Hi, I need you to design a delivery robot for hotels. It takes room-service orders and parcels from reception to the guest's door: it rides the lift, opens for the right guest and goes back to charge. We own the robots, run them in the hotels and repair them with our own technicians, so a battery change should take ten minutes with hand tools. Plan for 3,000 a year.

It shares lifts and corridors with guests, so it has to turn on the spot within a 550 mm circle, stand no taller than 1.1 m and weigh no more than 65 kg empty. It carries 15 kg as two separate orders, each a bag of 250 x 250 x 180 mm, with up to 5 kg in the upper one. It drives at 1.2 m/s, climbs 1:12 ramps, and crosses square door sills of 8 mm and lift gaps of 20 mm. It must never go down a staircase, even when it meets one at full speed on a level floor. If the power is cut it has to stay put on a ramp, but on the level staff must be able to shove a dead one aside with 150 N. It needs an emergency stop that kills both wheels and door. It also passes bedrooms at night, so keep it quiet.

The door opens by itself within 3 seconds, never pushes harder than 20 N at its free edge, and leaves no gap over 8 mm at the hinge side for a child's finger. If a 1.5 litre bottle bursts inside while the robot stands level, nothing may reach the electronics. It works eight hours on a charge and uses the docks we already have: two sprung contacts on the centreline, 79 and 102 mm above the floor, giving 3 A, and an infrared beacon at 162 mm. The lifts answer to LoRa radio.

The designer's answer:

## What the corridor asks of it

At the limits of the brief the laden robot weighs 65 + 15 = 80 kg, or 785 N.

- **Ramp:** 785 x 0.083 = 65 N. Speeding up at 0.6 m/s² adds 48 N and rolling about 16 N, so 129 N in all.
- **Dead on a ramp:** the brakes must hold 65 N, yet slip under a 150 N push on the level.
- **One corner overloaded:** half the weight, 392 N, on one wheel.
- **Energy:** 70 W x 8 h = 560 Wh, and up to 12 W x 8 h = 96 more for brakes that stay open at a stand: 656 Wh.

## Main choices

| Question | Chosen | Alternative | Why it loses |
|---|---|---|---|
| Turning | round base, drive axle through its centre | two drive wheels set back 110, one castor | a 550 body sweeps 2 x (275 + 110) = 770 mm |
| Floor contact | drive wheels on sprung rockers | five wheels on a rigid plate | a front castor on an 8 mm sill lifts the drive wheels about 4 mm |
| Navigation scanner | in a slit 302 to 330 above the floor | on top | looks over suitcases |
| Bay | one hinged door | roller shutter | 480 mm of 8 mm slats on a 30 core coil up to 76 mm, where the head electronics sit |
| | | two powered drawers | two drives and two locks |

The base is 490 across, 494 over the safety edge. The rear frame reaches further: its rounded lower corners, 149 to the side and 238 back, pass 279 mm from the turning axis, and the upright edges above them stay beyond 275 up to about 660 above the floor.

## Five wheels that all bear

Each rocker turns on a shaft 72 mm behind the drive axle. It carries a drive wheel in front and a castor behind; the third castor is fixed at the front. The drive wheel can rise 15 mm or drop 11 mm against the castors, enough for the 8 mm sill. I estimate 47% of the weight on the drive wheels. Castor wheels 25 wide cannot drop into a 20 mm gap.

Two springs on each side centre the rocker. At 4.85 N/mm and 116.5 mm from the pivot, four give 4.6 N m a degree. The laden body leans further by an estimated 3.6, so it comes back.

One stainless shaft, 16 mm at its bearings, serves both rockers and keeps them in line. With 392 N on one wheel, 90 mm outboard of the hanger, it sees 35.3 N m / 398 mm³ = 89 MPa.

**Drive.** The wheels need 129 N x 0.07 m / 2 = 4.5 N m each. A direct-drive hub motor gives 8.5 N m rated and 25.5 peak, without gears to whine at night. Its 4 N m brake holds 2 x 4 / 0.07 = 114 N.

**Sill.** The front castor bears about 215 N and needs 169 N to roll up 8 mm from rest. The drive wheels, with 0.47 x 785 = 369 N on them and a friction of 0.7, give up to 258 N.

## Carrying the body across the slit

The scanner sees nearly 270 degrees. In the blind wedge behind it, three steel channels carry the body and the cables rise. Above them are a steel floor, four aluminium uprights and a top frame, tied by a steel spine at the back. The body's covers hang on this frame.

## A door for guests' fingers

The hinge axis lies 14.5 mm inside the door's edge, so the outer gap there stays within about 7.5 mm, as drawn, through the 100 degree swing. A servo turns the door through two equal 20 mm levers and a link. Its current limit of 3.5 N m gives 3.5 / 0.297 = 12 N at the free edge. The link force is highest with the door open: 3.5 / (0.02 x sin 30°) = 350 N. At 48 degrees a second the door opens in 2.1 s. A solenoid bolt locks it.

## Stairs and spills

A floor sensor looks down at 45 degrees and meets the floor 395 mm ahead of the front castor. From 1.2 m/s, with 50 ms of delay and 2.4 m/s², the robot stops in 60 + 300 = 360 mm. That needs a friction of 2.4 / (9.81 x 0.47) = 0.52 with the load at rest, and about 0.7 once braking has shifted weight to the front castor. That is all the grip I count on at the sill, so the depth camera, which sees the floor from 700 mm ahead, starts the stop: with 100 ms allowed for delay it has 580 mm left, which takes 1.2² / (2 x 0.58) = 1.24 m/s² and a friction of about 0.3. On a 1:12 descent the floor sensor's stop from 1.2 m/s would take about 510 mm, so a tilt sensor holds descents to 0.9 m/s, for 45 + 255 = 300 mm. Four drop sensors cover turning and backing, up to 0.4 m/s.

A kerb 25 high across the liner's mouth makes the bay floor a tub of about 1.9 litres. A watertight bag standing in it would take up to 2.5 x 2.5 x 0.25 = 1.56 of that, so the lower bag stands on a loose rack as high as the kerb. Under the rack's sheet there is room for 1.9 - 0.2 = 1.7 litres. A silicone plug keeps splashes out of the 5 mm sprue hole in the liner's back wall.

## Pieces and processes at 3,000 a year

This volume pays for injection moulds and extrusion dies, but not for large press tools.

| Pieces | Material | Process, and what it asks |
|---|---|---|
| Chassis plate, rocker plates | S235, 8 mm | laser, tap; flat |
| Decks, frames, brackets, battery housing | S235, 2 to 4 mm | laser, bend |
| Shelf, bay rack | 5052-H32, 2 mm | laser, bend |
| Wheel blocks, axle caps, hangers, castor pads | 6061-T6 | extruded sections, sawn, bored and drilled; axle groove milled |
| Uprights | 6063-T6 | extruded with screw ports |
| Rocker shaft, hinge pin | stainless 303 | turning |
| Door shaft; levers and crank | 42CrMo4 | turning and milling; laser and drilling |
| Base covers, hatches, slit floor, contact carrier | ABS V0, near battery and power board | moulding; draft |
| Body shells, door, liner | ABS | moulding; draft, cored bosses |
| Top cover, camera hood | PC-ABS | moulding |
| Lenses | PC | moulding |
| Charging contacts | brass C360, nickel | sawn, milled |

The main bought parts are the hub motors, castors, 48 V 20 Ah pack, computer, scanners, depth camera, 8 inch touch panel, LoRa modem, door servo, latch and safety edges.

## Wires and the stop

The power board gives each wheel its own fuse and relay. One contact of the stop switch opens the relay coils; the other stops the drives and switches off door and latch. The motion board carries the tilt sensor and reads the floor sensor, drop sensors and safety edges, and the head board runs the door and the body's lights. A trunk climbs the back of the spine, wheel cables have a loop for the rocker, and the door light's wires pass through the hollow door shaft.

Worn to 80%, a pack of 12 Ah would keep 48 x 12 x 0.8 = 461 Wh of the 656 it needs; the pack of 20 Ah keeps 768. Its 52 cells of 5 Ah, 22 across and 71 high, stand in five rows of up to 11. That makes a block of 110 x 242 x 71 in a case of 130 x 266 x 95, with room above for the protection board.

## Building and repairing it

1. Rockers, castors and hub motors go on the chassis plate, then boards, computer and battery.
2. Deck with scanner, slit floor, cargo floor with uprights, and spine.
3. Side shells, liner with rack and shelf, sill, door and top frame with door drive.
4. Top cover, camera hood, rear frame, base covers and hatches.

For a battery change, two M4 screws free each hatch and two more the clamp. Three leads unplug behind the rear hatch and the pack slides out at the front. The scanner then drops into the empty bay and leaves the same way.

## Against the brief

Four changes that I still ask for are not in the model that follows: the guard at the hinge, the hand release of the brakes, the stop switch at the front and a rear frame with its lower corners and the upright edges above them drawn in. All of them hold up its release.

| Target | Verdict |
|---|---|
| 550 mm circle, 1.1 m high | circle missed: the rear frame's lower corners sweep about 558 mm, and must come over 4 mm nearer the axis, with the upright edges above them brought inside the circle too; height met: 955 mm |
| 65 kg empty | estimated 61 kg; to be weighed |
| 15 kg, two bags | met: at least 269 wide, 283 deep and 214 high at each entry; 10 kg below, 5 above; the width is to be tested again with the guard at the hinge |
| 1.2 m/s, 1:12 ramp | met: 4.5 of 8.5 N m |
| 8 mm sill, 20 mm gap | to be tested |
| Stops before stairs | on the level to be tested: 35 mm to spare at a friction of about 0.7; on a 1:12 descent, held to 0.9 m/s, to be tested too: 300 mm against 395 |
| Holds on a ramp | met: 114 N against 65 N |
| Dead push of 150 N | missed with the hands at the screen, where 40 to 50 N lifts the front castor; about 130 N with rolling, if pushed low; to be tested |
| Emergency stop | met at the back: cuts wheels and door; missed at the front, where there is no switch |
| Quiet | to be tested |
| Door: 3 s, 20 N | met: 2.1 s, 12 N steady; impact to be tested |
| Hinge gap of 8 mm | outside about 7.5 as drawn, and whether the tolerances of door, shell and hinge fit in the last 0.5 has to be worked out; missed inside, where the open door leaves over 40 mm beside the bay's rim |
| 1.5 litre spill, standing level | to be tested: the tub takes about 1.7 litres under the rack that carries the lower bag |
| Eight hours | to be tested: worn to 80%, the pack keeps 768 Wh against up to 656 |
| Dock and lift radio | met: contacts at 79 and 102, receiver at 162, LoRa |
| Opens for the right guest | not shown: bolt and touch panel are there, but how the guest is recognised has to be worked out |
| Ten-minute battery change | to be tested |
| 3,000 a year | met by the processes chosen |

Weak spots, of which I accept only those where I ask for no change:

- The body rests on the front castor and the rocker pivots. I estimate that 2.1 m/s², or 1.3 up a ramp, lifts that castor, so the drives are limited to 0.6. A backward push of 40 to 50 N at the screen lifts it too. Standing on the level, it therefore keeps its brakes open, and its drives yield below 14 N, or 30 with rolling, so that it rolls. A dead one needs a hand release; how that reaches the brakes inside the hubs, and how it is kept from staying open on a ramp, has to be worked out. Harder shoves are to be tested.
- A finger in the inner hinge gap, 28 mm from the axis, can be pinched with 3.5 / 0.028 = 125 N. A soft full-height guard from door to rim must close it, and may take at most 269 - 250 = 19 mm of the entry beside the open door. How it folds between the hinge arms as the door shuts has to be worked out.
- On a ramp the tub holds about half as much.
- The stop pad is only at the back, and the hatch screws are out of sight under the rim. A second stop switch, in series, must go at the front; its place within a guest's reach and the way of its wires to the power board have to be worked out.
- The spring screws hang 24.5 mm above the floor.

design.py (build123d, millimetres) builds the pieces and their assembly, and ends with product, the parts list, where each made piece names the folder of its shop programs. Its other words: bodies: what moves as one, the first standing still; joins: how the copies of a body hold; joints: a tree, each at 0 in the pose drawn; stops: copies that meet at the end of a range; loops: pins that close a linkage; rolls: how it runs on the floor; springs: their two ends; order: each copy with the way it comes from, and how far; show: about six seconds of the product at work; along: threaded on before the wire is fixed; carries: the load of its use; yearly: how many are made in a year; spec: the ratings, loads, sizes and flows of such a product; turn: leaves its place by turning; drives: what moves each axis; tools: tool points with their payload; harnesses: wires and cables with their ends, holds and runs, cut to length. Part 1 of 4:

FILE: design.py
"""Hotel delivery robot: a round two-wheel base under a waisted cargo body with a powered door."""

import math
from functools import cache

from build123d import *


SIDES = (-1, 1)
X, Y, Z = Vector(1, 0, 0), Vector(0, 1, 0), Vector(0, 0, 1)
CUT, KEEP = Mode.SUBTRACT, Mode.INTERSECT
STANDING = (Align.CENTER, Align.CENTER, Align.MIN)
HANGING = (Align.CENTER, Align.CENTER, Align.MAX)
FAR = 400  # beyond every cover
WALL, THIN_WALL = 3, 2.5  # mouldings
DRAFT = 0.6  # on ribs, tabs and bores
SPRUE_HOLE = 5  # where a sprue is drilled away
RUNNING_PLAY = 0.05  # off the shafts that run in plain bushes
BUSH_OVERSIZE = 0.08  # of plastic bushes, for a press fit in H7 seats; their bores are made larger, and close to E10 in the seat
GRIP = 0.5  # interference of rubber sleeves and plugs
SEAM = 0.5  # between fixed covers
CLEAR = {3: 3.4, 4: 4.5, 5: 5.5, 6: 6.6, 8: 9}  # ISO 273 medium
CLINCH_HOLE = 5.4  # for M4 self-clinching nuts
PILOT = {2.9: 2.4, 4.2: 3.5}  # for thread-forming screws


def both(*points):
    """Each point and its mirror image across the middle of the robot."""
    return [(side * p[0], *p[1:]) for p in points for side in SIDES]


def grid(centre, across, along):
    return [(centre[0] + i * across / 2, centre[1] + j * along / 2) for i in SIDES for j in SIDES]


def polar(centre, radius, angle):
    return (centre[0] + radius * math.cos(math.radians(angle)), centre[1] + radius * math.sin(math.radians(angle)))


def tan(angle):
    return math.tan(math.radians(angle))


# Base covers
BASE_R, RIM_Z, CREASE_Z = 245, 48, 249
COLLAR_R, BODY_Z = 229, 348
BAND_Z, BAND_DEEP, BAND_PROUD, BAND_GAP = (55, 69), 2, 2, 4
SLIT_Z, SLIT_END, SLIT_R, SLIT_LIP = (302, 330), 54, 10, 2
SLIT_ROLL = (8, 2.2)  # its lower lip rolls in: high, deep
SLIT_TAPER = 3  # of its ends in the rear cover, where cavity and core shut on each other
SLIT_APEX = (45, -128)  # the back wall of the slit runs out from here at 45 degrees
HATCH = {-1: (85, 113, 293), 1: (143, 120, 286)}  # front and rear: half width, bottom, top
HATCH_R = {-1: (10, 10), 1: (10, 25)}  # lower and upper corners
HATCH_PEG_Z, PEG_D, SLEEVE_D, SLEEVE_BACK = (135, 235), 4, 7, 12
HATCH_SCREWS = {end: both((x, end * y, HATCH[end][1] + 2)) for end, x, y in ((-1, 42, 222), (1, 82, 213))}  # from below, where a lug lies on a ledge of the cover
INSERT_D, KEY_HOLE, LUG_REACH = 5.6, 9, (-7, 20)
HATCH_NOTCH_X, HATCH_NOTCH = {-1: 0, 1: 45}, (24, 2.5)  # for a fingernail
DOCK_WINDOW = (60, 150, 175)
BUTTON_Z, BUTTON_D = 134, 19
CONTACT_Z, CONTACT_W, CONTACT_H = (79, 102), 36, 12
PLINTH = (44, 300, 344, 240)  # raised pad under the stop pad: half width, bottom, top, face
PLINTH_SLOT = (30, 311, 315)  # half width, bottom, top
COVER_TABS = both((60, 222), (205, 102))  # under the chassis plate
COVER_FORKS = {-1: (115, 195), 1: (175, 144)}  # round the rim of the deck
BUMPER_SOCKET = (200, 127)

# Body: height, half width, reach to the front and to the back, fullness of the front and the back
BODY_ROWS = [
    (340, 229, 230, 229, 2, 2),
    (395, 217, 212, 220, 2.5, 2.3),
    (455, 204, 195, 211, 3.5, 3),
    (515, 191, 185, 204, 5.2, 4.1),
    (575, 182, 180, 198, 7.2, 5.5),
    (638, 177, 179, 196, 8.5, 6.5),
    (700, 178, 179, 199, 8.6, 6.7),
    (765, 182, 180, 204, 8.3, 6.7),
    (830, 187, 181, 210, 8, 6.7),
    (895, 191, 182, 217, 7.7, 6.7),
    (960, 196, 183, 224, 7.5, 6.7),
]
WAIST = 5  # the row of the belt
BELT_Z, BELT_H, BELT_PROUD, BELT_SEAT = BODY_ROWS[WAIST][0], 28, 2.5, 0.8
BUCKLE_W, BUCKLE_H, BADGE_W, BADGE_H, BADGE_T = 106, 62, 76, 34, 1.5
STRIP_W, STRIP_T, LEAD_HOLE = 10, 1.4, 8  # LED strip, and the hole that passes its JST PH plug
SHOULDER = [(-160, 873), (90, 929)]  # top edge of the side shells, seen from the side
DOOR_W, DOOR_Z, DOOR_R, DOOR_GAP = 311, 366, 8, 2.5
DOOR_FLARE = (1.3, 480)  # the gap widens so much below this height, where the open door's belly passes
DOOR_TOP = [(DOOR_W / 2, 848.5, 6), (124, 850), (66, 864, 3), (54, 847, 6), (0, 855, 60)]  # its ends run level to pass under the shoulder
FASCIA = [(143, 851.5), (126, 851.5), (64, 866.5)]  # lower edge of the top cover over the door
SILL_W, SILL_TOP = 270, 364.5
SILL_SCREWS = both((70, -170))

# Top cover
BROW = [(-185, 899), (125, 932)]  # where its edge round starts, at the front and the back
BROW_R, BROW_DRAFT = 5, 1.5
SCREEN_TILT, PLATEAU = 10, (110, 76)
SCREEN = Plane((0, 8, 941), X, Z.rotate(Axis.X, SCREEN_TILT))
GLASS, GLASS_SUNK, BEZEL_W, BEZEL_H = (198, 128), 1.2, 5, 1.2
SPEAKER_AT, SPEAKER_Z, SPEAKER_PITCH = (100, 122), 930, 42
AERIAL_AT, AERIAL_D = (-55, 128), 62
MICROPHONE_AT, MICROPHONE_D = (-130, 185), 3
CARD_MARK = [(122, -48, 3), (165, -32, 3), (165, 8, 3), (122, 22, 3)]
TOP_PEGS = [(-150, -35), (150, -125)]
TOP_LUGS = both((72, 910))
CAMERA_Z, HOOD_Y, CAMERA_WINDOW = 872, -194, (102, 13)
HOOD_PEGS = both((66, -178.4, 878))  # on the inside of the fascia

# Side pods: x, half width, bottom, top at the middle, radius of the top corners
POD_ROWS = [(176, 68, 748, 907, 6), (194, 66, 750, 905, 6), (200, 53, 755, 899, 6), (233, 49, 758, 857, 6), (236, 46, 761, 852, 6), (236, 40, 767, 846, 5)]
POD_Y, POD_SLOPE, POD_BLEND = 8, 13, 3
POD_SLOT = (207, 228, 826)  # from x, to x, up to z
POD_LENS = (41, 870, 887)  # half length, bottom, top
POD_SEAT_X, POD_SCANNER_Z, POD_LIGHT_Z = 198, 800, 868
POD_SCREWS = [(-24, 836), (40, 848)]
POD_SCANNER_SCREWS = [(-14, -14), (14, 14)]

# Rear frame and stop pad
FRAME_W, FRAME_Z, FRAME_Y, FRAME_LEAN = 298, (438, 929), 232.5, 1.3
FRAME_FACE = Plane((0, FRAME_Y, sum(FRAME_Z) / 2), -X, Y.rotate(Axis.X, FRAME_LEAN))
PANE_W, PANE_H, PANE_T = 274, 446, 2
FRAME_SCREWS = [(211, 453), (218, 743)]
BELT_ENDS = (DOOR_W / 2 + DOOR_GAP + 0.5, FRAME_W / 2 + 1.5)
STOP_Z, STOP_W, STOP_H, STOP_Y = 382, 80, 62, 242
STOP_TRAVEL, PLUNGER_D, STOP_BOSS, STOP_SCREW_Y = 4, 10, 14.6, 221.5
GUIDES, GUIDE_D, GUIDE_L, GUIDE_BORE = [(0, STOP_Z + side * 19) for side in SIDES], 8, 25, 8.2

# Running gear
# The front castor stays down to 2.1 m/s2, or on a slope of 12 degrees; the drives are set to speed up at 0.6 m/s2.
WHEEL_D, WHEEL_W, TRACK = 140, 50, 370
AXLE_Z, AXLE_D, AXLE_FLATS, AXLE_BORE, AXLE_SHOULDER = WHEEL_D / 2, 16, 12, 7.5, 33
AXLE_SEAT, AXLE_GROOVE = AXLE_Z + AXLE_FLATS / 2, AXLE_D + RUNNING_PLAY
CASTORS = [(0, -178), *both((80, 152))]
CASTOR_D, CASTOR_W, CASTOR_H, CASTOR_TRAIL = 75, 25, 100, 24
CASTOR_PLATE, CASTOR_PLATE_T, CASTOR_HOLES = (67, 77), 2.5, (51.5, 61.5)
PIVOT_Y, PIVOT_Z, PIVOT_D, PIVOT_BAR, PIVOT_BOSS, BUSH_OD = 72, 45, 16, 20, 15, 18
ROCK = (-7, 5)  # the drive wheel 15 above and 11 below the line of the castors
BLOCK_L, BLOCK_Y, BLOCK_SOLE, ROCKER_Z, ROCKER_T = 56, (-22, 60), 64.5, 125, 8
BLOCK_X = TRACK / 2 - AXLE_SHOULDER - BLOCK_L / 2  # the axle's shoulder bears on the block, and sets the track
BLOCK_SCREWS, BLOCK_HOLE = grid((0, sum(BLOCK_Y) / 2), 36, 66), (19, 22)
CAP_W, CAP_H, CAP_SCREWS, CAP_HOLE = 46, 10, grid((0, 0), 36, 30), (12, 16)
CAP_Z, AXLE_END = AXLE_SEAT - AXLE_FLATS - CAP_H, BLOCK_X - BLOCK_L / 2 + 4
HANGER_L, HANGER_FOOT, HANGER_PITCH, HANGER_KEY, END_PLAY = 38, 9, 46, 8, 0.3
HANGER_X = BLOCK_X - (BLOCK_L + HANGER_L) / 2 - 1
HANGER_SCREWS = both(*((HANGER_X, PIVOT_Y + side * HANGER_PITCH / 2) for side in SIDES))
PIVOT_END, WASHER_T, PIVOT_HOLE = BLOCK_X + BLOCK_L / 2 + 1 + END_PLAY, 2, (17, 21)
BUFFERS, BUFFER_D, BUFFER_H = [(107, -44), (110, -66)], 16, 7  # on top of the chassis plate, and under it
ROCKER_NOSE, NOSE_Y, NOSE_Z, NOSE_WEB, NOSE_HOLE = -39.2, -72, 75.8, 5, 16
# A spring above and one below the nose of each axle cap centre the rocker: 4.6 N m a degree in all, against the 3.6 by which the laden body leans further
SPRING_Y, SPRING_D, SPRING_WIRE, SPRING_COILS, SPRING_FREE = -44.5, 29.5, 2.4, 3.5, 46.5
SPRING_BOLT_D, SPRING_BOLT_L, SEAT_T, SEAT_SPIGOT, SEAT_FLANGE = 8, 70, 1, 24, 30
SPRING_L = (SPRING_BOLT_L - NOSE_WEB) / 2 - SEAT_T
SPRING_BOLTS, NOSE_HOLE_Y = both((BLOCK_X, SPRING_Y)), SPRING_Y - 1
SPRING_SEATS = [(Vector(*at, z), way) for z, way in ((CASTOR_H - SEAT_T, -Z), (CASTOR_H - SPRING_BOLT_L + SEAT_T, Z)) for at in SPRING_BOLTS]

# Base frame
CHASSIS_R, CHASSIS_Z, CHASSIS_T = 238, CASTOR_H, 8
CHASSIS_TOP = CHASSIS_Z + CHASSIS_T
PLATE_T, SHEET_T, ARM_T = 3, 2, 2.5
DECK_R, DECK_Z = 232, 285
DECK_TOP = DECK_Z + PLATE_T
PILLARS, PILLAR_D, PILLAR_L = both((150, -165), (135, -78), (188, 90), (150, 165)), 16, DECK_Z - CHASSIS_TOP
END_THREAD, END_HOLE = 15, 19  # depths in the ends of pillars and hinge pin
BATTERY_W, BATTERY_Y, BATTERY_Z = 130, (-190, 76), (117, 212)
HOUSING_W, HOUSING_Y, HOUSING_TOP = 144, (BATTERY_Y[0], 80), 219
HOUSING_FEET = both((83, -165), (83, -75), (83, 30))
TRAY_SCREWS = [(-160, 130), (50, 130)]
BATTERY_SCREWS, BATTERY_EAR, CLAMP_TONGUE = both((59, 231)), 12, 7
PAD_L, PAD_W, PAD_T = 80, 20, HOUSING_TOP - PLATE_T - BATTERY_Z[1]
BATTERY_PADS = [*(Plane((0, y, BATTERY_Z[1])) for y in (-125, 45)), Plane((0, BATTERY_Y[1], BATTERY_Z[0] + 14), X, Y)]
BRIDGE_W, BRIDGE_Y, BRIDGE_TOP = 246, (116, 190), 160
BRIDGE_FEET, BRIDGE_TIES = both((134.5, 125), (134.5, 181)), [(140, 138), (166, 138)]
COMPUTER_AT = (0, 24)
COMPUTER_SCREWS = grid(COMPUTER_AT, 116, 80)
CONVERTER_AT = (15, 181)  # on the right wall of the battery housing
CONVERTER_SCREWS = [(CONVERTER_AT[0] + side * 43, CONVERTER_AT[1]) for side in SIDES]
RESISTORS, RESISTOR_HOLES = both((166, 130)), [(side * 11, side * 20) for side in SIDES]
RESISTOR_SCREWS = [(x + u, y + v) for x, y in RESISTORS for u, v in RESISTOR_HOLES]
DROP_SENSORS, DROP_PITCH, DROP_TILT = both((105, -156), (160, 119)), 24, 45  # for turning and backing: they see an edge 80 before the front castor and 70 before the rear ones
DROP_PLACES = [Plane((x, y, CHASSIS_Z), X if y < 0 else -X, Z) for x, y in DROP_SENSORS]
DROP_SEAT = Plane((0, *polar((0, -PLATE_T / 2), 14, -DROP_TILT)), X, (-Z).rotate(Axis.X, -DROP_TILT)).offset(PLATE_T / 2)
DROP_SEATS = [Plane(place.location * DROP_SEAT.location) for place in DROP_PLACES]
DROP_FEET = both((10, -14))
DROP_SCREWS = [tuple(place.from_local_coords(at))[:2] for place in DROP_PLACES for at in DROP_FEET]
DROP_WAYS = [tuple(place.from_local_coords((0, 23)))[:2] for place in DROP_PLACES]
GLOW_Y, GLOW_L, GLOW_LEAD_X = (-110, 83), (230, 100), 105
BUMPER_WAY = (176, -138)
LEAD_WAYS, LEAD_WAY_D = [*DROP_WAYS, BUMPER_WAY, (GLOW_LEAD_X, GLOW_Y[0])], 12
WHEEL_CABLE_WAY, WHEEL_TIES = (0, 103), both((20, 40))
RISING_TIES, LINK_TIES, DECK_TIES = [(y, 180) for y in (-145, -125, -105)], [(50, 195), (-30, 195)], [(62, 0), (62, 70)]
CARRIER_Y, CARRIER_FEET, RECEIVER_Z = 226, both((45, 213)), 162
CONTACT_L, CONTACT_PITCH, CONTACT_HOLE = BASE_R - 1 - CARRIER_Y - WALL, 24, (8, 11)
TONGUE_W, TONGUE_L, LUG_HOLE = 10, 6, (10, 13)
LUG_Y = CARRIER_Y + WALL - TONGUE_L
FAN_AT, FAN_PITCH = (0, 30), 50
LIDAR_Y, LIDAR_W, LIDAR_Z = -172, 60, 251
LIDAR_SCREWS = grid((0, LIDAR_Y), 36, 36)
LIDAR_EARS = grid((0, LIDAR_Y), 92, 36)
SLIT_SCREWS = [(0, -115), *both((208, 54))]
RISERS, RISER_L, RISER_W, RISER_T = [((-130, -5), -45), ((130, -5), 45), ((0, 140), 0)], 130, 28, 4
RISER_SCREWS = [polar(at, side * 50, angle) for at, angle in RISERS for side in SIDES]

# Boards: centre, size, height of the face that carries their standoffs
BOARD_T, BOARD_R, BOARD_HOLE, BOARD_INSET, STANDOFF_H = 1.6, 3, 3.2, 5, 8
HEAD_Z = 852
HEAD_TOP = HEAD_Z + PLATE_T
BOARDS = {"Power board": ((0, sum(BRIDGE_Y) / 2), (210, 72), BRIDGE_TOP), "Motion board": ((0, -87), (124, 86), HOUSING_TOP), "Head board": ((-50, 85), (124, 86), HEAD_TOP)}
BOARD_HOLES = {name: grid((0, 0), w - 2 * BOARD_INSET, h - 2 * BOARD_INSET) for name, (_, (w, h), _) in BOARDS.items()}
BOARD_HOLES["Power board"] += [(0, y) for _, y in BOARD_HOLES["Power board"][:2]]
BOARD_SCREWS = {name: [(x + u, y + v) for u, v in BOARD_HOLES[name]] for name, ((x, y), _, _) in BOARDS.items()}

# Body frame and cargo bay
FLOOR_R, FLOOR_Z = 224, 340
FLOOR_TOP = FLOOR_Z + PLATE_T
ROOF_SCREWS = both((40, -205), (195, -60))
# The floor sensor looks down through the slit, and sees an edge 395 before the front castor; the robot stops from 1.2 m/s in 360
LOOKOUT = Plane((0, -185, FLOOR_TOP), X, -Z)
LOOKOUT_SEAT = Plane(LOOKOUT.location * DROP_SEAT.offset(-PLATE_T).location * Rot(180, 0, 0))
LOOKOUT_SCREWS = [tuple(LOOKOUT.from_local_coords(at))[:2] for at in DROP_FEET]
LOOKOUT_WINDOW, LOOKOUT_WAY = (19, -225, -210), (12, -151)  # half width, from y, to y; the way for its lead
UPRIGHT_X, UPRIGHT_Y, UPRIGHT_W, UPRIGHT_D = 163, 85, 14, 30
PORTS, PORT_THREAD = [(0, side * 9.5) for side in SIDES], 15
UPRIGHTS = both((UPRIGHT_X, -UPRIGHT_Y), (UPRIGHT_X, UPRIGHT_Y))
UPRIGHT_L = HEAD_Z - FLOOR_TOP
UPRIGHT_SCREWS = [(x + u, y + v) for x, y in UPRIGHTS for u, v in PORTS]
SHELL_SCREWS, ACCESS_D = both((UPRIGHT_Y, 430), (UPRIGHT_Y, 815)), 10  # a driver reaches them through plugged holes in the liner
SHELL_SCREW_Z = [z for _, z in SHELL_SCREWS[::2]]
SPINE_Y, SPINE_W, SPINE_TOP = 190, 130, 918
SPINE_FEET, SPINE_HEAD = both((45, 177)), both((55, 838))
TRUNK_X, STOP_TIE_X, TRUNK_DECK_Y, TRUNK_TIE_Z = (-30, 26, 43), -2, 160, range(415, 815, 130)
CAMERA_TIES, LATCH_TIE, DOOR_TIE, SIDE_TIES = [(38, 120), (38, -20)], (12, -30), (-145, -85), both(*((148, y) for y in (48, 58, 38)))
STOP_TAB_Y = 205
STOP_SEAT_Y = STOP_TAB_Y + PLATE_T
GUIDE_MOUTH, GUIDE_DEPTH = STOP_SEAT_Y + STOP_TRAVEL + 1, GUIDE_L - 0.5
LINER_W, LINER_Y, LINER_Z, LINER_R, LINER_DRAFT = 304, (-138, 172), (368, 844), 20, 1
LINER_SCREWS = both((52, 470), (52, 760))
KERB_H, KERB_LAP = 25, 12
APRON_W, SILL_SEAL = LINER_W + 2 * WALL, (2, 6)  # the seal as squeezed: thick, high
SILL_Y = LINER_Y[0] - SILL_SEAL[0]
SHELF_Z, SHELF_Y, SHELF_W = 610, (-125, 160), 284
RACK_Y, RACK_W = (-124, 162), 256  # on the flat of the liner's floor, behind the kerb
CAMERA_LENS, CAMERA_TILT, CAMERA_DEEP, CAMERA_PITCH = (0, -185, 876.5), 25, 25, 45  # it sees the floor from 0.7 m ahead of the base
CAMERA_SEAT = Plane(CAMERA_LENS, X, (-Y).rotate(Axis.X, CAMERA_TILT)).offset(-CAMERA_DEEP)
RADIO_AT = (110, 10)
RADIO_SCREWS = [(RADIO_AT[0], RADIO_AT[1] + side * 36) for side in SIDES]

# Door mechanism
HINGE, DOOR_SWING, PIN_D, PIN_FLAT, PIN_BAR = (-141, -166), 100, 8, 7, 12  # so near the door's edge that the gap there stays under 8, too narrow for a finger
ARM_Z, ARM_X, RAIL_X = (374, 838.5), (-120, -76), 25
PANEL_X, PANEL_Z, PANEL_Y = (-126, 153), (367, 846), LINER_Y[0] - 4.1
ARM_Y = PANEL_Y - THIN_WALL
ARM_SCREWS = [*((sum(ARM_X) / 2, z) for z in (460, 570, 690, 815)), (RAIL_X - 10, 822)]
LATCH_AT, LATCH_TRAVEL, BOLT_D, STRIKER_TOP = (110, -161), 10, 7, 842
STRIKER_SCREWS = [(LATCH_AT[0] + side * 12, 822) for side in SIDES]
SHUT_STOP = (70, 90, -178.1)  # a nose of the top frame that the shut door bears on: from x, to x, y
PANEL_SCREWS = [(125, 470), (125, 680)]
DOOR_LEAD_X = -134
SHAFT_Z, SHAFT_D, SHAFT_FLATS, SHAFT_BORE = (828, 880), 10, 8, 4
CRANK_R, CRANK_Z, CRANK_T, CRANK_HUB, CRANK_TIP, CRANK_SHUT = 20, 863.2, 8, 8.5, 6.5, 165
CRANK_LEAN = math.degrees(math.acos((CRANK_HUB - CRANK_TIP) / CRANK_R))
SET_SCREW_WAY = 270 - CRANK_SHUT  # from a lever's arm: the set screws face the front while the door is shut
LEVER_SCREW = polar(HINGE, CRANK_R, 180 - CRANK_SHUT)
LINK_L, LINK_WAY, LINK_Z = 100, 35, 859.1
MOTOR_AT, MOTOR_PLATE_Z = polar(HINGE, LINK_L, LINK_WAY), HEAD_TOP + 20
MOTOR_SCREWS = grid((MOTOR_AT[0], MOTOR_AT[1] + 11), 30, 48)
MOTOR_POSTS = [(-108, -160), (-30, -120), (-105, -66)]
DOOR_STOP_D, DOOR_STOP_L, FLANK_WAY = 6, 28, CRANK_SHUT - DOOR_SWING - CRANK_LEAN
DOOR_STOP = polar(polar(HINGE, CRANK_HUB + DOOR_STOP_D / 2, FLANK_WAY), 15, FLANK_WAY + 90)


# Shapes that features are made from


def at_x(x):
    return Plane.YZ.offset(x)


def at_y(y):
    return Plane.XZ.offset(-y)


def at_z(z):
    return Plane.XY.offset(z)


def outline(points):
    """A face through corners (u, v) or (u, v, radius)."""
    turn = sum(a[0] * b[1] - b[0] * a[1] for a, b in zip(points, [*points[1:], points[0]]))
    points = points if turn > 0 else points[::-1]
    face = Face(Wire.make_polygon([(p[0], p[1], 0) for p in points]))
    for u, v, radius in (p for p in points if len(p) == 3):
        face = face.fillet_2d(radius, [face.vertices().sort_by_distance((u, v, 0))[0]])
    return face


def oblong(u0, u1, v0, v1, radius):
    return outline([(u0, v0, radius), (u1, v0, radius), (u1, v1, radius), (u0, v1, radius)])


def symmetric(half):
    """A face from the corners of its right half."""
    return outline([*half, *((-p[0], *p[1:]) for p in half[::-1] if p[0])])


def prism(face, plane, start, end):
    return Solid.extrude(plane(start) * face, plane(end).origin - plane(start).origin)


def tapered(*faces):
    return Solid.make_loft([face.outer_wire() for face in faces], ruled=True)


def block(x0, x1, y0, y1, z0, z1):
    return Solid.make_box(abs(x1 - x0), abs(y1 - y0), abs(z1 - z0), Plane((min(x0, x1), min(y0, y1), min(z0, z1))))


def rod(at, way, d, length, draft=0):
    """A pin, boss or hole that starts at a point; with draft it widens along its way."""
    plane = Plane(at, z_dir=way)
    return Solid.make_cone(d / 2, d / 2 + length * tan(draft), length, plane) if draft else Solid.make_cylinder(d / 2, length, plane)


def blind_hole(at, way, d, depth):
    """A drilled hole with its point."""
    return [rod(at, way, d, depth), Solid.make_cone(d / 2, 0, 0.3 * d, Plane(Vector(at) + way * depth, z_dir=way))]


def blind_thread(at, way, d, core, thread, depth):
    return [rod(at, way, d, thread), *blind_hole(at, way, core, depth)]


def pivot_bore(d, length):
    """A reamed bore along x, with a lead-in at each end."""
    return turned_about_x([(-length / 2, 0), (-length / 2, d / 2 + 0.5), (0.5 - length / 2, d / 2), (length / 2 - 0.5, d / 2), (length / 2, d / 2 + 0.5), (length / 2, 0)])


def turned_about_x(points):
    """A ring from its section, given as (x, radius)."""
    return Solid.revolve(outline(points), 360, Axis.X)


def bent(points, t):
    """The section of sheet folded at the corners of this middle line, with an inside radius of one thickness."""
    line = [Vector(*p) for p in points]
    ways = [(b - a).normalized() for a, b in zip(line, line[1:])]
    edges = {side: [] for side in SIDES}
    for point, before, after in zip(line, [ways[0], *ways], [*ways, ways[-1]]):
        turn, mitre = round(before.cross(after).Z, 3), Z.cross(before + after) / (1 + before.dot(after))
        for side in SIDES:
            corner = point + mitre * (side * t / 2)
            edges[side].append((corner.X, corner.Y, t if turn * side > 0 else 2 * t) if turn else (corner.X, corner.Y))
    return outline(edges[-1] + edges[1][::-1])


def holes(points, d):
    """Round holes in the sketch that is being drawn."""
    add([Pos(*p) * Face(Wire.make_circle(d / 2)) for p in points], mode=CUT)


def other_hand(piece):
    with BuildPart() as mirrored:
        mirror(piece, Plane.YZ)
    return mirrored.part


# The skin. Each function gives a solid that lies a distance inside the outer surface; the covers share the robot's axis as their origin.

TURNS = [math.pi / 2 + u + 0.13 * math.sin(4 * u) for u in (math.tau * k / 48 for k in range(48))]  # closer at the corners


def on_section(row, turn):
    z, half, front, back, full_front, full_back = row
    c, s = math.cos(turn), math.sin(turn)
    deep, full = (back, full_back) if s > 0 else (front, full_front)
    reach = (abs(c / half) ** full + abs(s / deep) ** full) ** (-1 / full)
    return Vector(reach * c, reach * s, z)


def outward(row, turn):
    return (on_section(row, turn + 0.001) - on_section(row, turn - 0.001)).cross(Z).normalized()


def row_at(z):
    a, b = next(pair for pair in zip(BODY_ROWS, BODY_ROWS[1:]) if z <= pair[1][0])
    return [u + (v - u) * (z - a[0]) / (b[0] - a[0]) for u, v in zip(a, b)]


def loop(points):
    return Wire([Edge.make_spline(points, periodic=True, parameters=list(range(len(points) + 1)))])


def body_ring(k, inset):
    below, row, above = BODY_ROWS[max(k - 1, 0)], BODY_ROWS[k], BODY_ROWS[min(k + 1, len(BODY_ROWS) - 1)]
    points = []
    for turn in TURNS:
        out, rise = outward(row, turn), on_section(above, turn) - on_section(below, turn)
        points.append(on_section(row, turn) - out * (inset * math.hypot(1, rise.dot(out) / rise.Z)))
    return loop(points)


@cache
def body(inset=0):
    return Solid.make_loft([body_ring(k, inset) for k in range(len(BODY_ROWS))])


@cache
def belt(inset):
    return Solid.extrude(Pos(0, 0, -80) * Face(body_ring(WAIST, inset)), Z * 160)


def base_r(z):
    return BASE_R - max(z - CREASE_Z, 0) * (BASE_R - COLLAR_R) / (BODY_Z - CREASE_Z)


@cache
def base(inset=0):
    section = outline([(0, 0), (BASE_R - inset, 0), (BASE_R - inset, CREASE_Z), (base_r(FAR) - inset, FAR), (0, FAR)])
    return Solid.revolve(Plane.XZ * section, 360, Axis.Z)


def between(ends, y, eased=False):
    (y0, z0), (y1, z1) = ends
    share = min(max((y - y0) / (y1 - y0), 0), 1)
    return z0 + (z1 - z0) * (share * share * (3 - 2 * share) if eased else share)


@cache
def top(inset=0):
    """A drafted brow on the shoulders, an edge round, and a crown that rises to the flat round the screen."""
    skirt, edge, crown = [], [], []
    for turn in TURNS:
        row = row_at(SHOULDER[0][1])
        for _ in range(2):
            row = row_at(between(SHOULDER, on_section(row, turn).Y))
        rim, out = on_section(row, turn), outward(row, turn)
        high = between(BROW, rim.Y, eased=True)
        foot, start = (rim + Z * (z - rim.Z) - out * (inset + (z - rim.Z) * tan(BROW_DRAFT)) for z in (800, high))
        arc = [start + (Z * math.sin(a) - out * (1 - math.cos(a))) * (BROW_R - inset) for a in map(math.radians, (0, 26, 52, 78))]
        flat = on_section((-inset, 1, 1, 1, 10, 10), turn)
        flat = SCREEN.from_local_coords((flat.X * PLATEAU[0], flat.Y * PLATEAU[1], flat.Z))
        skirt.append([foot, start])
        edge.append(arc)
        crown.append([arc[-1], (arc[-1] + flat) / 2 + Z * (0.09 * (flat.Z - arc[-1].Z)), flat])
    bands = [[loop(list(ring)) for ring in zip(*band)] for band in (skirt, edge, crown)]
    return Solid(Shell([Face(bands[0][0]), Face(bands[-1][-1]), *(face for rings in bands for face in Shell.make_loft(rings).faces())]))


def over_shoulder(lift=0):
    (y0, z0), (y1, z1) = SHOULDER
    return prism(outline([(-FAR, z0 + lift), (y0, z0 + lift), (y1, z1 + lift, 100), (FAR, z1 + lift), (FAR, 1100), (-FAR, 1100)]), at_x, -FAR, FAR)


def pod_section(x, half, bottom, high, corner):
    """A shield: round below, with a top edge that follows the shoulder."""
    rise, centre = half * tan(POD_SLOPE), bottom + half
    corners = [(POD_Y + half, centre), (POD_Y + half, high + rise), (POD_Y - half, high - rise), (POD_Y - half, centre)]
    edges = [Edge.make_line(a, b) for a, b in zip(corners, corners[1:])]
    shield = Face(Wire([*edges, Edge.make_three_point_arc(corners[-1], (POD_Y, bottom), corners[0])]))
    return at_x(x) * shield.fillet_2d(corner, shield.vertices().sort_by(Axis.Y)[-2:])


@cache
def pod(inset=0):
    """Straight flanks from row to row, with a blend at each bend."""
    shifts = (1, 0.6, 0.7, 0.5, 1, 1)  # along x, so that the wall stays even round each bend
    rows = [(x - inset * k, half - inset, low + inset, high - 0.9 * inset, corner - inset) for (x, half, low, high, corner), k in zip(POD_ROWS, shifts)]

    def toward(row, other):
        share = min(POD_BLEND / math.dist(row[:2], other[:2]), 0.45)
        return [u + (v - u) * share for u, v in zip(row, other)]

    blends = []
    for before, row, after in zip(rows, rows[1:], rows[2:]):
        start, end = toward(row, before), toward(row, after)
        blends.append([pod_section(*r).outer_wire() for r in (start, [(u + 2 * v + w) / 4 for u, v, w in zip(start, row, end)], end)])
    foot = pod_section(*rows[0])
    flanks = zip([foot.outer_wire(), *(rings[-1] for rings in blends)], (rings[0] for rings in blends))
    return Solid(Shell([foot, Face(blends[-1][-1]), *(face for rings in [*flanks, *blends] for face in Shell.make_loft(rings).faces())]))


def pod_seat(inset=0):
    """The flat that the side shell raises under the pod"""
    return tapered(pod_section(168 - inset, 47 - inset, 761 + inset, 885 - inset, 6 - inset), pod_section(POD_SEAT_X - inset, 44 - inset, 764 + inset, 882 - inset, 6 - inset))


# Base covers


def half_space(end):
    """All that lies in front of the side seams (-1) or behind them (1)."""
    return block(-FAR, FAR, end * SEAM / 2, end * FAR, 0, FAR)


def slit_outline():
    (low, high), lean = SLIT_Z, SLIT_END * tan(SLIT_TAPER)
    return outline([(0, low), (SLIT_END, low + lean, SLIT_R), (SLIT_END, high - lean, SLIT_R), (0, high)])


def slit():
    return prism(slit_outline(), at_x, -FAR, FAR)


def lip_section(y, z, away, share=1):
    """What the rolled lip takes off the right side of the cone, at a point of the slit's edge; 'away' leads from the slit into the wall."""
    def point(along, depth):
        v, w = y + away[0] * along * share * SLIT_ROLL[0], z + away[1] * along * share * SLIT_ROLL[0]
        return Vector(math.sqrt((base_r(w) - depth * SLIT_ROLL[1]) ** 2 - v * v), v, w)

    start, end, over = point(-0.1, 1.2), point(1, -0.1), point(-0.1, -1)
    return Wire([Edge.make_three_point_arc(start, point(0.4, 0.42), end), Edge.make_line(end, over), Edge.make_line(over, start)])


def lip_end():
    """The rolled lip runs on round the end of the slit, and narrows toward its upper edge."""
    low, high = SLIT_Z
    edge = Wire(slit_outline().edges().sort_by(Axis.X)[1:])
    sections = []
    for k in range(25):
        at, away = edge.position_at(k / 24), edge.tangent_at(k / 24).cross(Z)
        away *= math.copysign(1, away.dot(at - Vector(0, (low + high) / 2)))
        sections.append(lip_section(at.X - (SEAM if k in (0, 24) else 0), at.Y, (away.X, away.Y), 1 - 0.6 * (at.Y - low) / (high - low)))
    return Solid.make_loft(sections)


def hatch_way(end, wider=0, higher=None):
    (half, low, high), (lower, upper) = HATCH[end], HATCH_R[end]
    higher = wider if higher is None else higher
    return prism(symmetric([(half + wider, low - higher, lower + higher), (half + wider, high + higher, upper + higher)]), at_y, end * 100, end * FAR)


def hatch_pegs(end):
    """Where the pegs leave the back of a hatch"""
    x = HATCH[end][0] - 8
    return both(*((x, end * math.sqrt((BASE_R - WALL) ** 2 - x * x), z) for z in HATCH_PEG_Z))


def plinth(inset=0):
    half, low, high, face = PLINTH
    pad = tapered(*(at_y(y - inset) * oblong(inset - half - more, half + more - inset, low + inset - more, high - inset + more, 6 - inset + more) for y, more in ((218, 1.5), (face, 0))))
    return pad.fillet(3.5 - inset, pad.faces().sort_by(Axis.Y)[-1].edges())


def slotted_tab(x, mouth, screw, root, plane, seat, head, seat_draft=0):
    """A tab between the levels of its seat and of the screw's head, whose slot opens along the draw of the mould."""
    outward = math.copysign(1, head - seat)

    def section(v):
        more = (abs(v - mouth) - abs(screw - mouth)) * tan(DRAFT)
        near, far = seat + outward * abs(root - v) * tan(seat_draft), head + outward * more
        return Face(Wire.make_polygon([plane(level).from_local_coords((x + side * (8 + more), v)) for side, level in ((-1, near), (1, near), (1, far), (-1, far))]))

    way = math.copysign(1, root - mouth)
    slot = oblong(x - CLEAR[4] / 2, x + CLEAR[4] / 2, mouth - 5 * way, screw + 2.6 * way, 2)
    return tapered(section(mouth), section(root)) - prism(slot, plane, seat - outward, head + outward)


def pilot(at, way, screw, depth):
    """The cored hole for a thread-forming screw."""
    return rod(at, way, PILOT[screw], depth, -DRAFT)


def base_cover(end, high):
    """Half of the drum, with the groove of the bumper, a recess and two ledges for the hatch, tabs under the chassis plate and forks round the deck."""
    groove, inner = BASE_R - BAND_DEEP, BASE_R - WALL
    with BuildPart() as cover:
        with BuildSketch(Plane.XZ):
            add(outline([(inner, RIM_Z), (BASE_R, RIM_Z), (BASE_R, BAND_Z[0] - 0.4), (groove, BAND_Z[0]), (groove, BAND_Z[1]), (BASE_R, BAND_Z[1] + 0.4), (BASE_R, CREASE_Z),
                         (base_r(high), high, SLIT_LIP), (base_r(high) - WALL, high), (inner, CREASE_Z), (inner, BAND_Z[1] + 4), (groove - THIN_WALL, BAND_Z[1] + 1),
                         (groove - THIN_WALL, BAND_Z[0] - 1), (inner, BAND_Z[0] - 4)]))
        revolve()
        add(half_space(end), mode=KEEP)
        add((hatch_way(end, WALL) & base(WALL / 2)) - base(2 * WALL))
        add(hatch_way(end, SEAM) - base(WALL + 0.2), mode=CUT)
        for x, y, z in hatch_pegs(end):
            add(rod((x, y - end * SLEEVE_BACK, z), Y * end, SLEEVE_D + 4, 20, 1) & base(1.5 * WALL))
            add(rod((x, y - end * SLEEVE_BACK, z), Y * end, SLEEVE_D, 20), mode=CUT)
        add(hatch_way(end, -15, -2), mode=CUT)
        for x, y, z in HATCH_SCREWS[end]:
            add(slotted_tab(x, y - end * 6, y, y + end * LUG_REACH[1], at_z, z, z - THIN_WALL, DRAFT) & base(1.5 * WALL))
        for x, y in COVER_TABS:
            add(slotted_tab(x, end * (y - 6), end * y, end * BASE_R, at_z, CHASSIS_Z, CHASSIS_Z - THIN_WALL) & base(WALL / 2))
        fork_x, fork_y = COVER_FORKS[end]
        for x, z in both((fork_x, DECK_Z - 1.3), (fork_x, DECK_TOP + 1.3)):
            add(tapered(*(at_y(end * y) * oblong(x - 5 - t, x + 5 + t, z - t, z + t, 0.4) for y, t in ((fork_y, 0.8), (fork_y + 30, 1.2)))) & base(WALL / 2))
        add(rod((-end * BUMPER_SOCKET[0], 0, sum(BAND_Z) / 2), Y * end, 9.5, FAR), mode=CUT)
    return cover.part


def make_front_base_cover():
    with BuildPart() as cover:
        add(base_cover(-1, SLIT_Z[0]))
        add(Solid.revolve(Face(lip_section(0, SLIT_Z[0], (0, -1))), 360, Axis.Z), mode=CUT)
    return cover.part


def make_rear_base_cover():
    lip = lip_end()
    with BuildPart() as cover:
        add(base_cover(1, BODY_Z - SEAM))
        add(slit(), mode=CUT)
        add([lip, lip.mirror(Plane.YZ)], mode=CUT)
        add(plinth() - base(WALL / 2))
        add(plinth(WALL), mode=CUT)
        with BuildSketch(at_y(FAR)):
            with Locations(*((0, z) for z in CONTACT_Z)):
                RectangleRounded(CONTACT_W + 2, CONTACT_H + 2, 1)
            add(oblong(-PLINTH_SLOT[0], *PLINTH_SLOT, 1.5))
        extrude(amount=FAR, mode=CUT)
    return cover.part


def hatch(end):
    """Four pegs guide it in, and two screws hold it by its lugs."""
    (wide, high), notch, low = HATCH_NOTCH, HATCH_NOTCH_X[end], HATCH[end][1]
    with BuildPart() as lid:
        add(hatch_way(end) & base())
        add(base(WALL), mode=CUT)
        add(prism(oblong(notch - wide / 2, notch + wide / 2, low - 5, low + high, 2), at_y, -FAR, FAR), mode=CUT)
        for x, y, z in hatch_pegs(end):
            peg = rod((x, y - end * (SLEEVE_BACK + 1), z), Y * end, PEG_D, 20)
            add(peg.chamfer(0.8, None, peg.edges().filter_by(GeomType.CIRCLE)) & base(WALL / 2))
        for x, y, z in HATCH_SCREWS[end]:
            sizes = [(v, 7.5 + v * tan(8), z + (LUG_REACH[1] - v) * tan(DRAFT), z + THIN_WALL + v * tan(DRAFT)) for v in LUG_REACH]
            add(tapered(*(at_y(y + end * v) * oblong(x - half, x + half, under, over, 0.5) for v, half, under, over in sizes)) & base(WALL / 2))
    return lid.part


def insert_holes(end):
    """Drilled in the lugs after moulding: start, way, diameter, depth."""
    return [(at, Z, INSERT_D, 2 * WALL) for at in HATCH_SCREWS[end]]


def make_front_hatch():
    with BuildPart() as lid:
        add(hatch(-1))
        add([rod(*hole) for hole in insert_holes(-1)], mode=CUT)
    return lid.part


def dock_way(more=0):
    half, low, high = DOCK_WINDOW
    return prism(oblong(-half - more, half + more, low - more, high + more, 3 + more), at_y, 100, FAR)


def rear_hatch_moulding():
    with BuildPart() as lid:
        add(hatch(1))
        add([dock_way(), rod((0, 0, BUTTON_Z), Y, BUTTON_D + 2, FAR)], mode=CUT)
    return lid.part


def make_rear_hatch():
    with BuildPart() as lid:
        add(rear_hatch_moulding())
        add([rod(*hole) for hole in insert_holes(1)], mode=CUT)
    return lid.part


def make_dock_window():
    with BuildPart() as window:
        add((dock_way(3) & base(WALL)) - base(WALL + 1.2))
        add((dock_way(-0.2) & base()) - base(WALL + 0.5))
        add(dock_way(-2) & base(2), mode=CUT)
    return window.part


def behind_slit(back=0):
    """The lidar's blind wedge, in plan."""
    x, y = SLIT_APEX
    return symmetric([(x - 0.41 * back, y + back, 30), (x - 0.41 * back + FAR, y + back + FAR)])


def make_slit_floor():
    radius, low = base_r(SLIT_Z[0]) - WALL - SEAM, SLIT_Z[0] - THIN_WALL
    with BuildPart() as floor:
        add(tapered(at_z(low) * behind_slit(), at_z(SLIT_Z[1] - 0.3) * behind_slit(0.5)))  # the back wall
        add(rod((0, 0, SLIT_Z[1]), -Z, 2 * (base_r(SLIT_Z[1]) - WALL - 1), 40, 8), mode=KEEP)
        with BuildSketch(at_z(low)):
            Circle(radius)
            with Locations((0, LIDAR_Y)):
                RectangleRounded(LIDAR_W + 2, LIDAR_W + 2, 4, mode=CUT)
        extrude(amount=THIN_WALL)
        add(tapered(at_z(low - 1) * behind_slit(3), at_z(SLIT_Z[1]) * behind_slit(2.5)), mode=CUT)
        for x, y in SLIT_SCREWS:
            add([rod((x, y, low), Z, 25, THIN_WALL), rod((x, y, DECK_TOP), Z, 8.5, low - DECK_TOP, 1)])
            add(rod((x, y, DECK_TOP), Z, CLEAR[3] + 0.8, 20, -DRAFT), mode=CUT)
        for x, y in both((75, -205), (190, -105)):  # feet on the deck
            add(rod((x, y, DECK_TOP), Z, 9, low - DECK_TOP, 1))
            add(rod((x, y, low), -Z, 5.8, 20, 1), mode=CUT)
    return floor.part


def make_slit_roof():
    low, high, (half, front, back) = SLIT_Z[1], BODY_Z - SEAM, LOOKOUT_WINDOW
    with BuildPart() as roof:
        with BuildSketch(Plane.XZ):
            add(outline([(0, low), (base_r(low), low, 3), (base_r(high), high), (COLLAR_R - 1.6, high), (COLLAR_R - 1.9, low + THIN_WALL), (0, low + THIN_WALL)]))
        revolve()
        add(half_space(-1), mode=KEEP)
        add(rod((0, 0, low), Z, 2 * (COLLAR_R - 2.5), THIN_WALL))
        add([prism(opening, at_z, 0, FAR) for opening in (behind_slit(6), oblong(-half, half, front, back, 3))], mode=CUT)
        for x, y in ROOF_SCREWS:
            add(rod((x, y, FLOOR_Z), -Z, 6, FLOOR_Z - low - 1, 1))
            add(pilot((x, y, FLOOR_Z), -Z, 2.9, 8), mode=CUT)
    return roof.part


def make_contact_carrier():
    """Insulates the charging contacts and carries the power button and the dock receiver"""
    with BuildPart() as carrier:
        with BuildSketch(at_y(CARRIER_Y)):
            add(symmetric([(26, 70, 3), (26, CHASSIS_TOP), (55, CHASSIS_TOP), (55, 140, 5), (28, 174, 5)]))
            holes(both(*((CONTACT_PITCH / 2, z) for z in CONTACT_Z)), CLEAR[4])
            with Locations(*((0, z) for z in CONTACT_Z)):
                RectangleRounded(TONGUE_W + 0.6, CONTACT_H + 0.6, 0.5, mode=CUT)
            holes([(0, BUTTON_Z)], 16.2)
            holes([(0, RECEIVER_Z)], 13)
            holes(both((15, RECEIVER_Z)), CLEAR[3])
        extrude(amount=-WALL)
        for x, y in CARRIER_FEET:
            add(slotted_tab(x, y - 7, y, CARRIER_Y, at_z, CHASSIS_TOP, CHASSIS_TOP + WALL, DRAFT))
            rib = x + math.copysign(6.5, x)
            add(tapered(*(at_y(v) * oblong(rib - t, rib + t, CHASSIS_TOP + 1, high, 0.4) for v, t, high in ((CARRIER_Y, 1.1, 138), (y - 4, 0.8, CHASSIS_TOP + WALL + 1)))))
    return carrier.part


# Body shells


def door_way():
    return prism(symmetric([(DOOR_W / 2, DOOR_Z, DOOR_R), *DOOR_TOP]), at_y, -FAR, -100)


def shell_openings():
    """What sill, door and fascia take from the front of the side shells, and the rear frame and the stop switch from their back."""
    edge, sill, fascia, frame = DOOR_W / 2 + DOOR_GAP, SILL_W / 2 + SEAM, FASCIA[0][0] + SEAM, FRAME_W / 2 - 5.5
    front = outline([(-FAR, 200), (sill, 200), (sill, SILL_TOP), (edge + DOOR_FLARE[0], SILL_TOP, 1.5), (edge, DOOR_FLARE[1]), (edge, FASCIA[0][1], 4), (fascia, FASCIA[0][1]), (fascia, 1100), (-FAR, 1100)])
    back = outline([(-FAR, 200), (SEAM / 2, 200), (SEAM / 2, STOP_Z - 27), (11, STOP_Z - 27, 6), (11, STOP_Z + 27, 6), (SEAM / 2, STOP_Z + 27),
                    (SEAM / 2, FRAME_Z[0]), (frame, FRAME_Z[0] + frame * tan(3)), (frame, 1100), (-FAR, 1100)])
    return [prism(front, at_y, -FAR, 0), prism(back, at_y, 0, FAR)]


def frame_side(y):
    """Half the width of the rear frame, whose sides have draft."""
    return FRAME_W / 2 + (FRAME_Y - y) * tan(DRAFT)


def belt_band(high, front=0, back=0):
    """The belt's height round the right side, from x = front to x = back."""
    return prism(outline([(front, -FAR), (FAR, -FAR), (FAR, FAR), (back, FAR), (back, 50), (front, -50)]), at_z, BELT_Z - high / 2, BELT_Z + high / 2)


@cache
def shell_moulding():
    inside, edge = UPRIGHT_X + UPRIGHT_W / 2, FRAME_W / 2 - 5.5
    with BuildPart() as shell:
        add([body(), pod_seat()])
        for y, z in FRAME_SCREWS:  # ears inside the rear frame
            add(prism(oblong(150, y + 5, z - 7, z + 7, 4), at_x, edge, frame_side(y + 5) - THIN_WALL))
        add([body(WALL), pod_seat(WALL)], mode=CUT)
        add([*shell_openings(), over_shoulder(), block(-FAR, FAR, -FAR, FAR, 0, BODY_Z)], mode=CUT)
        add(belt_band(BELT_H + 0.4) - belt(BELT_SEAT), mode=CUT)
        for y, z in FRAME_SCREWS:
            add(rod((edge - 5, y, z), X, 6.5, 6, 1))
            add(rod((edge - 5, y, z), X, PILOT[2.9], 10), mode=CUT)
        rib = [at_x(x) * oblong(STOP_SEAT_Y + lean, FAR, STOP_Z - 30 - t, STOP_Z - 30 + t, 0.3) for x, t, lean in ((1, 0.5, 0.2), (91, 1.3, -0.7))]
        add(tapered(*rib) & body(WALL / 2))  # bears on the tab of the stop switch
        bosses = [(inside, y, z) for y, z in SHELL_SCREWS]
        add([rod(at, X, 7.4, 50, DRAFT) & body(WALL / 2) for at in bosses])
        add([pilot(at, X, 4.2, 50) & body(THIN_WALL) for at in bosses], mode=CUT)
        with BuildSketch(at_x(inside)):  # screws and leads of the pod
            scanner = [(POD_Y + y, POD_SCANNER_Z + z) for y, z in POD_SCANNER_SCREWS]
            for points, d in ((POD_SCREWS, CLEAR[4]), (scanner, CLEAR[3]), ([(POD_Y, POD_SCANNER_Z)], 16), ([(POD_Y, POD_LIGHT_Z)], LEAD_HOLE)):
                with Locations(*points):
                    Circle(d / 2)
        extrude(amount=50, mode=CUT)
    return shell.part


@cache
def make_right_shell():
    with BuildPart() as shell:
        add(shell_moulding())
        add(rod((0, POD_Y, BELT_Z), X, LEAD_HOLE, FAR), mode=CUT)  # for the belt light
    return shell.part


def make_left_shell():
    return other_hand(make_right_shell())


def pod_slot():
    return prism(oblong(POD_SLOT[0], POD_SLOT[1], 600, POD_SLOT[2], 6), at_y, -FAR, FAR)


def pod_window(more=0):
    def section(x, more):
        half, low, high = POD_LENS[0] + more, POD_LENS[1] - more, POD_LENS[2] + more
        return at_x(x) * outline([(POD_Y + s * half, z + s * half * tan(POD_SLOPE), 1.5) for s, z in ((-1, low), (1, low), (1, high), (-1, high))])

    return tapered(section(POD_SEAT_X, more + 0.2), section(POD_SEAT_X + 40, more - 0.4))


@cache
def make_right_pod():
    with BuildPart() as cap:
        add(pod())
        add([pod(THIN_WALL), pod_slot(), pod_window()], mode=CUT)
        add(body(-0.3), mode=CUT)
        for y, z in POD_SCREWS:
            add(rod((POD_SEAT_X, y, z), X, 7.4, 36.5, DRAFT))
            add(pilot((POD_SEAT_X, y, z), X, 4.2, 35.5), mode=CUT)
    return cap.part


def make_left_pod():
    return other_hand(make_right_pod())


@cache
def make_right_pod_lens():
    with BuildPart() as lens:
        add((pod_window(2) & pod(THIN_WALL)) - pod(THIN_WALL + 1.3))
        add((pod_window(-0.2) & pod()) - pod(THIN_WALL + 0.5))
        add(pod_window(-1.8) & pod(1.6), mode=CUT)
    return lens.part


def make_left_pod_lens():
    return other_hand(make_right_pod_lens())

@cache
def make_right_belt_lens():
    with BuildPart() as lens:
        add(belt_band(BELT_H, *BELT_ENDS) & belt(-BELT_PROUD))
        add(belt(BELT_SEAT), mode=CUT)
        add(belt_band(BELT_H - 6) & belt(1.6 - BELT_PROUD), mode=CUT)
    return lens.part


def make_left_belt_lens():
    return other_hand(make_right_belt_lens())


def frame_tray(inset=0):
    """The rear frame's box: drafted sides, and a back that leans and is sunk for the pane."""
    sections = [at_y(y) * oblong(inset - frame_side(y), frame_side(y) - inset, FRAME_Z[0] + inset - more, FRAME_Z[1] - 0.3 - inset + more, 5 - inset)
                for y, more in ((y, frame_side(y) - FRAME_W / 2) for y in (150 - inset, 250))]
    sunk = prism(oblong(-PANE_W / 2 - 0.5 - inset, PANE_W / 2 + 0.5 + inset, -PANE_H / 2 - 0.5 - inset, PANE_H / 2 + 0.5 + inset, 3 + inset), at_z, -2.5 - inset, 10)
    tray = (tapered(*sections) - FRAME_FACE * block(-FAR, FAR, -FAR, FAR, -inset, 50)).solid()
    return tray.fillet(4 - inset, tray.faces().sort_by(Axis.Y)[-1].edges()) - FRAME_FACE * sunk


def frame_moulding():
    with BuildPart() as frame:
        add(frame_tray())
        add([frame_tray(THIN_WALL), body(-0.4)], mode=CUT)
    return frame.part


def make_rear_frame():
    with BuildPart() as frame:
        add(frame_moulding())
        with BuildSketch(Plane.YZ):
            with Locations(*FRAME_SCREWS):
                Circle(CLEAR[3] / 2)
        extrude(amount=FAR, both=True, mode=CUT)
        add(rod(FRAME_FACE.origin, -Y, SPRUE_HOLE, 10), mode=CUT)  # behind the pane
    return frame.part


def make_poster_pane():
    with BuildPart() as pane:
        with BuildSketch():
            RectangleRounded(PANE_W, PANE_H, 3)
        extrude(amount=PANE_T)
    return pane.part


def stop_cap(inset=0):
    cap = tapered(*(at_y(y) * oblong(inset - STOP_W / 2 - more, STOP_W / 2 + more - inset, STOP_Z - STOP_H / 2 + inset - more, STOP_Z + STOP_H / 2 - inset + more, 12 - inset + more)
                    for y, more in ((205 - inset, 1), (STOP_Y - inset, 0))))
    return cap.fillet(4 - inset, cap.faces().sort_by(Axis.Y)[-1].edges())


def stop_pad_moulding():
    """Two tubes slide on the guide posts, and the boss between them takes the stem of the stop switch"""
    inside, mouth = STOP_Y - THIN_WALL, STOP_SCREW_Y - 3.8
    with BuildPart() as pad:
        add(stop_cap())
        add([stop_cap(THIN_WALL), body(-STOP_TRAVEL - 1.5)], mode=CUT)
        halves = [(y, STOP_BOSS / 2 + (y - STOP_SCREW_Y) * tan(DRAFT)) for y in (mouth, inside + 1)]
        add(tapered(*(at_y(y) * oblong(-half, half, STOP_Z - half, STOP_Z + half, 4.5) for y, half in halves)))
        add([rod((x, GUIDE_MOUTH, z), Y, GUIDE_D + 4, inside + 1 - GUIDE_MOUTH, DRAFT) for x, z in GUIDES])
        add([rod((0, inside, STOP_Z), -Y, PLUNGER_D + 0.1, 30, 0.5), *(rod((x, inside, z), -Y, GUIDE_D - 0.7, 30, 0.5) for x, z in GUIDES)], mode=CUT)
    return pad.part


def make_stop_pad():
    with BuildPart() as pad:
        add(stop_pad_moulding())
        for x, z in GUIDES:
            add(blind_hole((x, GUIDE_MOUTH, z), Y, GUIDE_BORE, GUIDE_DEPTH), mode=CUT)
        add(rod((0, STOP_SCREW_Y, STOP_Z), X, CLEAR[3], STOP_BOSS), mode=CUT)
    return pad.part


def sill_wells(inset=0):
    return [rod((x, y, FLOOR_TOP + THIN_WALL - inset), Z, 10 + 2 * inset, 30, 2) for x, y in SILL_SCREWS]


def sill_room():
    """Under the sill's top, and before the rim that presses on its seal."""
    top, back = SILL_TOP - THIN_WALL, SILL_Y - THIN_WALL
    return prism(outline([(-FAR, FLOOR_Z), (back + (top - FLOOR_Z) * tan(2), FLOOR_Z), (back, top), (-FAR, top)]), at_x, -FAR, FAR)


def make_sill():
    """Its wings close the corners behind the side shells, so that drips stay on top, where they are wiped off."""
    rim, widest, front = SILL_TOP - SILL_SEAL[1], SILL_TOP - THIN_WALL / 2, SILL_Y - 2 * THIN_WALL
    behind = outline([(front, 0), (0, 0), (0, widest), (SILL_Y, widest), (SILL_Y - (widest - rim) * tan(2), rim), (front, rim)])
    with BuildPart() as sill:
        add(block(-APRON_W / 2, APRON_W / 2, -FAR, SILL_Y, BODY_Z, SILL_TOP) & body())
        add([block(side * SILL_W / 2, side * FAR, -FAR, 0, 0, FAR) - body(WALL + SEAM) for side in SIDES], mode=CUT)
        add([block(side * SILL_W / 2, side * FAR, -FAR, 0, 0, FAR) & sill_room() for side in SIDES], mode=CUT)
        add([sill_room() & body(WALL), prism(behind, at_x, -FAR, FAR)], mode=CUT)
        add([well & block(-FAR, FAR, -FAR, 0, 0, SILL_TOP - 1) for well in sill_wells(THIN_WALL)])
        add([*sill_wells(), *(rod((x, y, FLOOR_TOP), Z, CLEAR[3] + 0.2, 5) for x, y in SILL_SCREWS), rod((*HINGE, FLOOR_TOP), Z, PIN_BAR + 2 * SEAM, 30)], mode=CUT)
    return sill.part


# Door


def door_band(more=0, ends=0):
    """The belt across the door, which widens into the buckle."""
    half, high, tip = DOOR_W / 2 + ends, BELT_H / 2 + more, BUCKLE_H / 2 + more
    return prism(symmetric([(0, BELT_Z - tip, 60), (BUCKLE_W / 2, BELT_Z - high, 30), (half, BELT_Z - high), (half, BELT_Z + high), (BUCKLE_W / 2, BELT_Z + high, 30), (0, BELT_Z + tip, 60)]), at_y, -FAR, -100)


def make_door_skin():
    bosses = [(x, ARM_Y - ARM_T, z) for x, z in ARM_SCREWS + STRIKER_SCREWS] + [(x, ARM_Y, z) for x, z in PANEL_SCREWS]
    with BuildPart() as skin:
        add(door_way() & body())
        add(body(WALL), mode=CUT)
        add(door_band(0.2, 2) - belt(BELT_SEAT), mode=CUT)
        add([rod(at, -Y, 7.4, 70, DRAFT) & body(WALL / 2) for at in bosses])
        add([pilot(at, -Y, 4.2, 70) & body(THIN_WALL) for at in bosses], mode=CUT)
        add(rod((DOOR_LEAD_X, 0, BELT_Z), -Y, LEAD_HOLE, FAR), mode=CUT)
    return skin.part


def make_door_lens():
    with BuildPart() as lens:
        add(door_band(0, -1.2) & belt(-BELT_PROUD))
        add(belt(BELT_SEAT), mode=CUT)
        add(door_band(-3, -3.2) & belt(1.6 - BELT_PROUD), mode=CUT)
    return lens.part


def make_badge():
    with BuildPart() as badge:
        with BuildSketch():
            add(symmetric([(0, -BADGE_H / 2, 45), (BADGE_W / 2, -7.5, 2), (BADGE_W / 2, 7.5, 2), (0, BADGE_H / 2, 45)]))
        extrude(amount=BADGE_T)
    return badge.part


def panel_tray(inset=0):
    def section(y, more):
        x0, x1, z0, z1 = PANEL_X[0] - more, PANEL_X[1] + more, PANEL_Z[0] + 1 - more, PANEL_Z[1] - 0.6 + more
        return at_y(y) * outline([(x0, z0, 4 + more), (x1, z0, 18 + more), (x1, z1, 18 + more), (x0, z1, 4 + more)])

    return tapered(section(PANEL_Y - inset, -inset), section(PANEL_Y - 90 - inset, 1 - inset))


def panel_notches():
    """Ways for the two hinge arms, the lever and the latch bolt"""
    arms = [block(PANEL_X[0] - 40, PANEL_X[0] + 4, ARM_Y - 4, -FAR, low - 1, high + 1) for low, high in ((ARM_Z[0], ARM_Z[0] + ARM_T), (SHAFT_Z[0], PANEL_Z[1]))]
    return [*arms, prism(oblong(LATCH_AT[0] - 6, LATCH_AT[0] + 6, -FAR, LATCH_AT[1] + 6, 5), at_z, STRIKER_TOP, STRIKER_TOP + 50)]


def make_door_panel():
    with BuildPart() as panel:
        add(panel_tray() & body(WALL + 0.3))
        add([panel_tray(THIN_WALL), *panel_notches()], mode=CUT)
        with BuildSketch(at_y(PANEL_Y)):
            with Locations(*ARM_SCREWS, *STRIKER_SCREWS, *PANEL_SCREWS):
                Circle(CLEAR[4] / 2)
        extrude(amount=THIN_WALL, mode=CUT)
    return panel.part
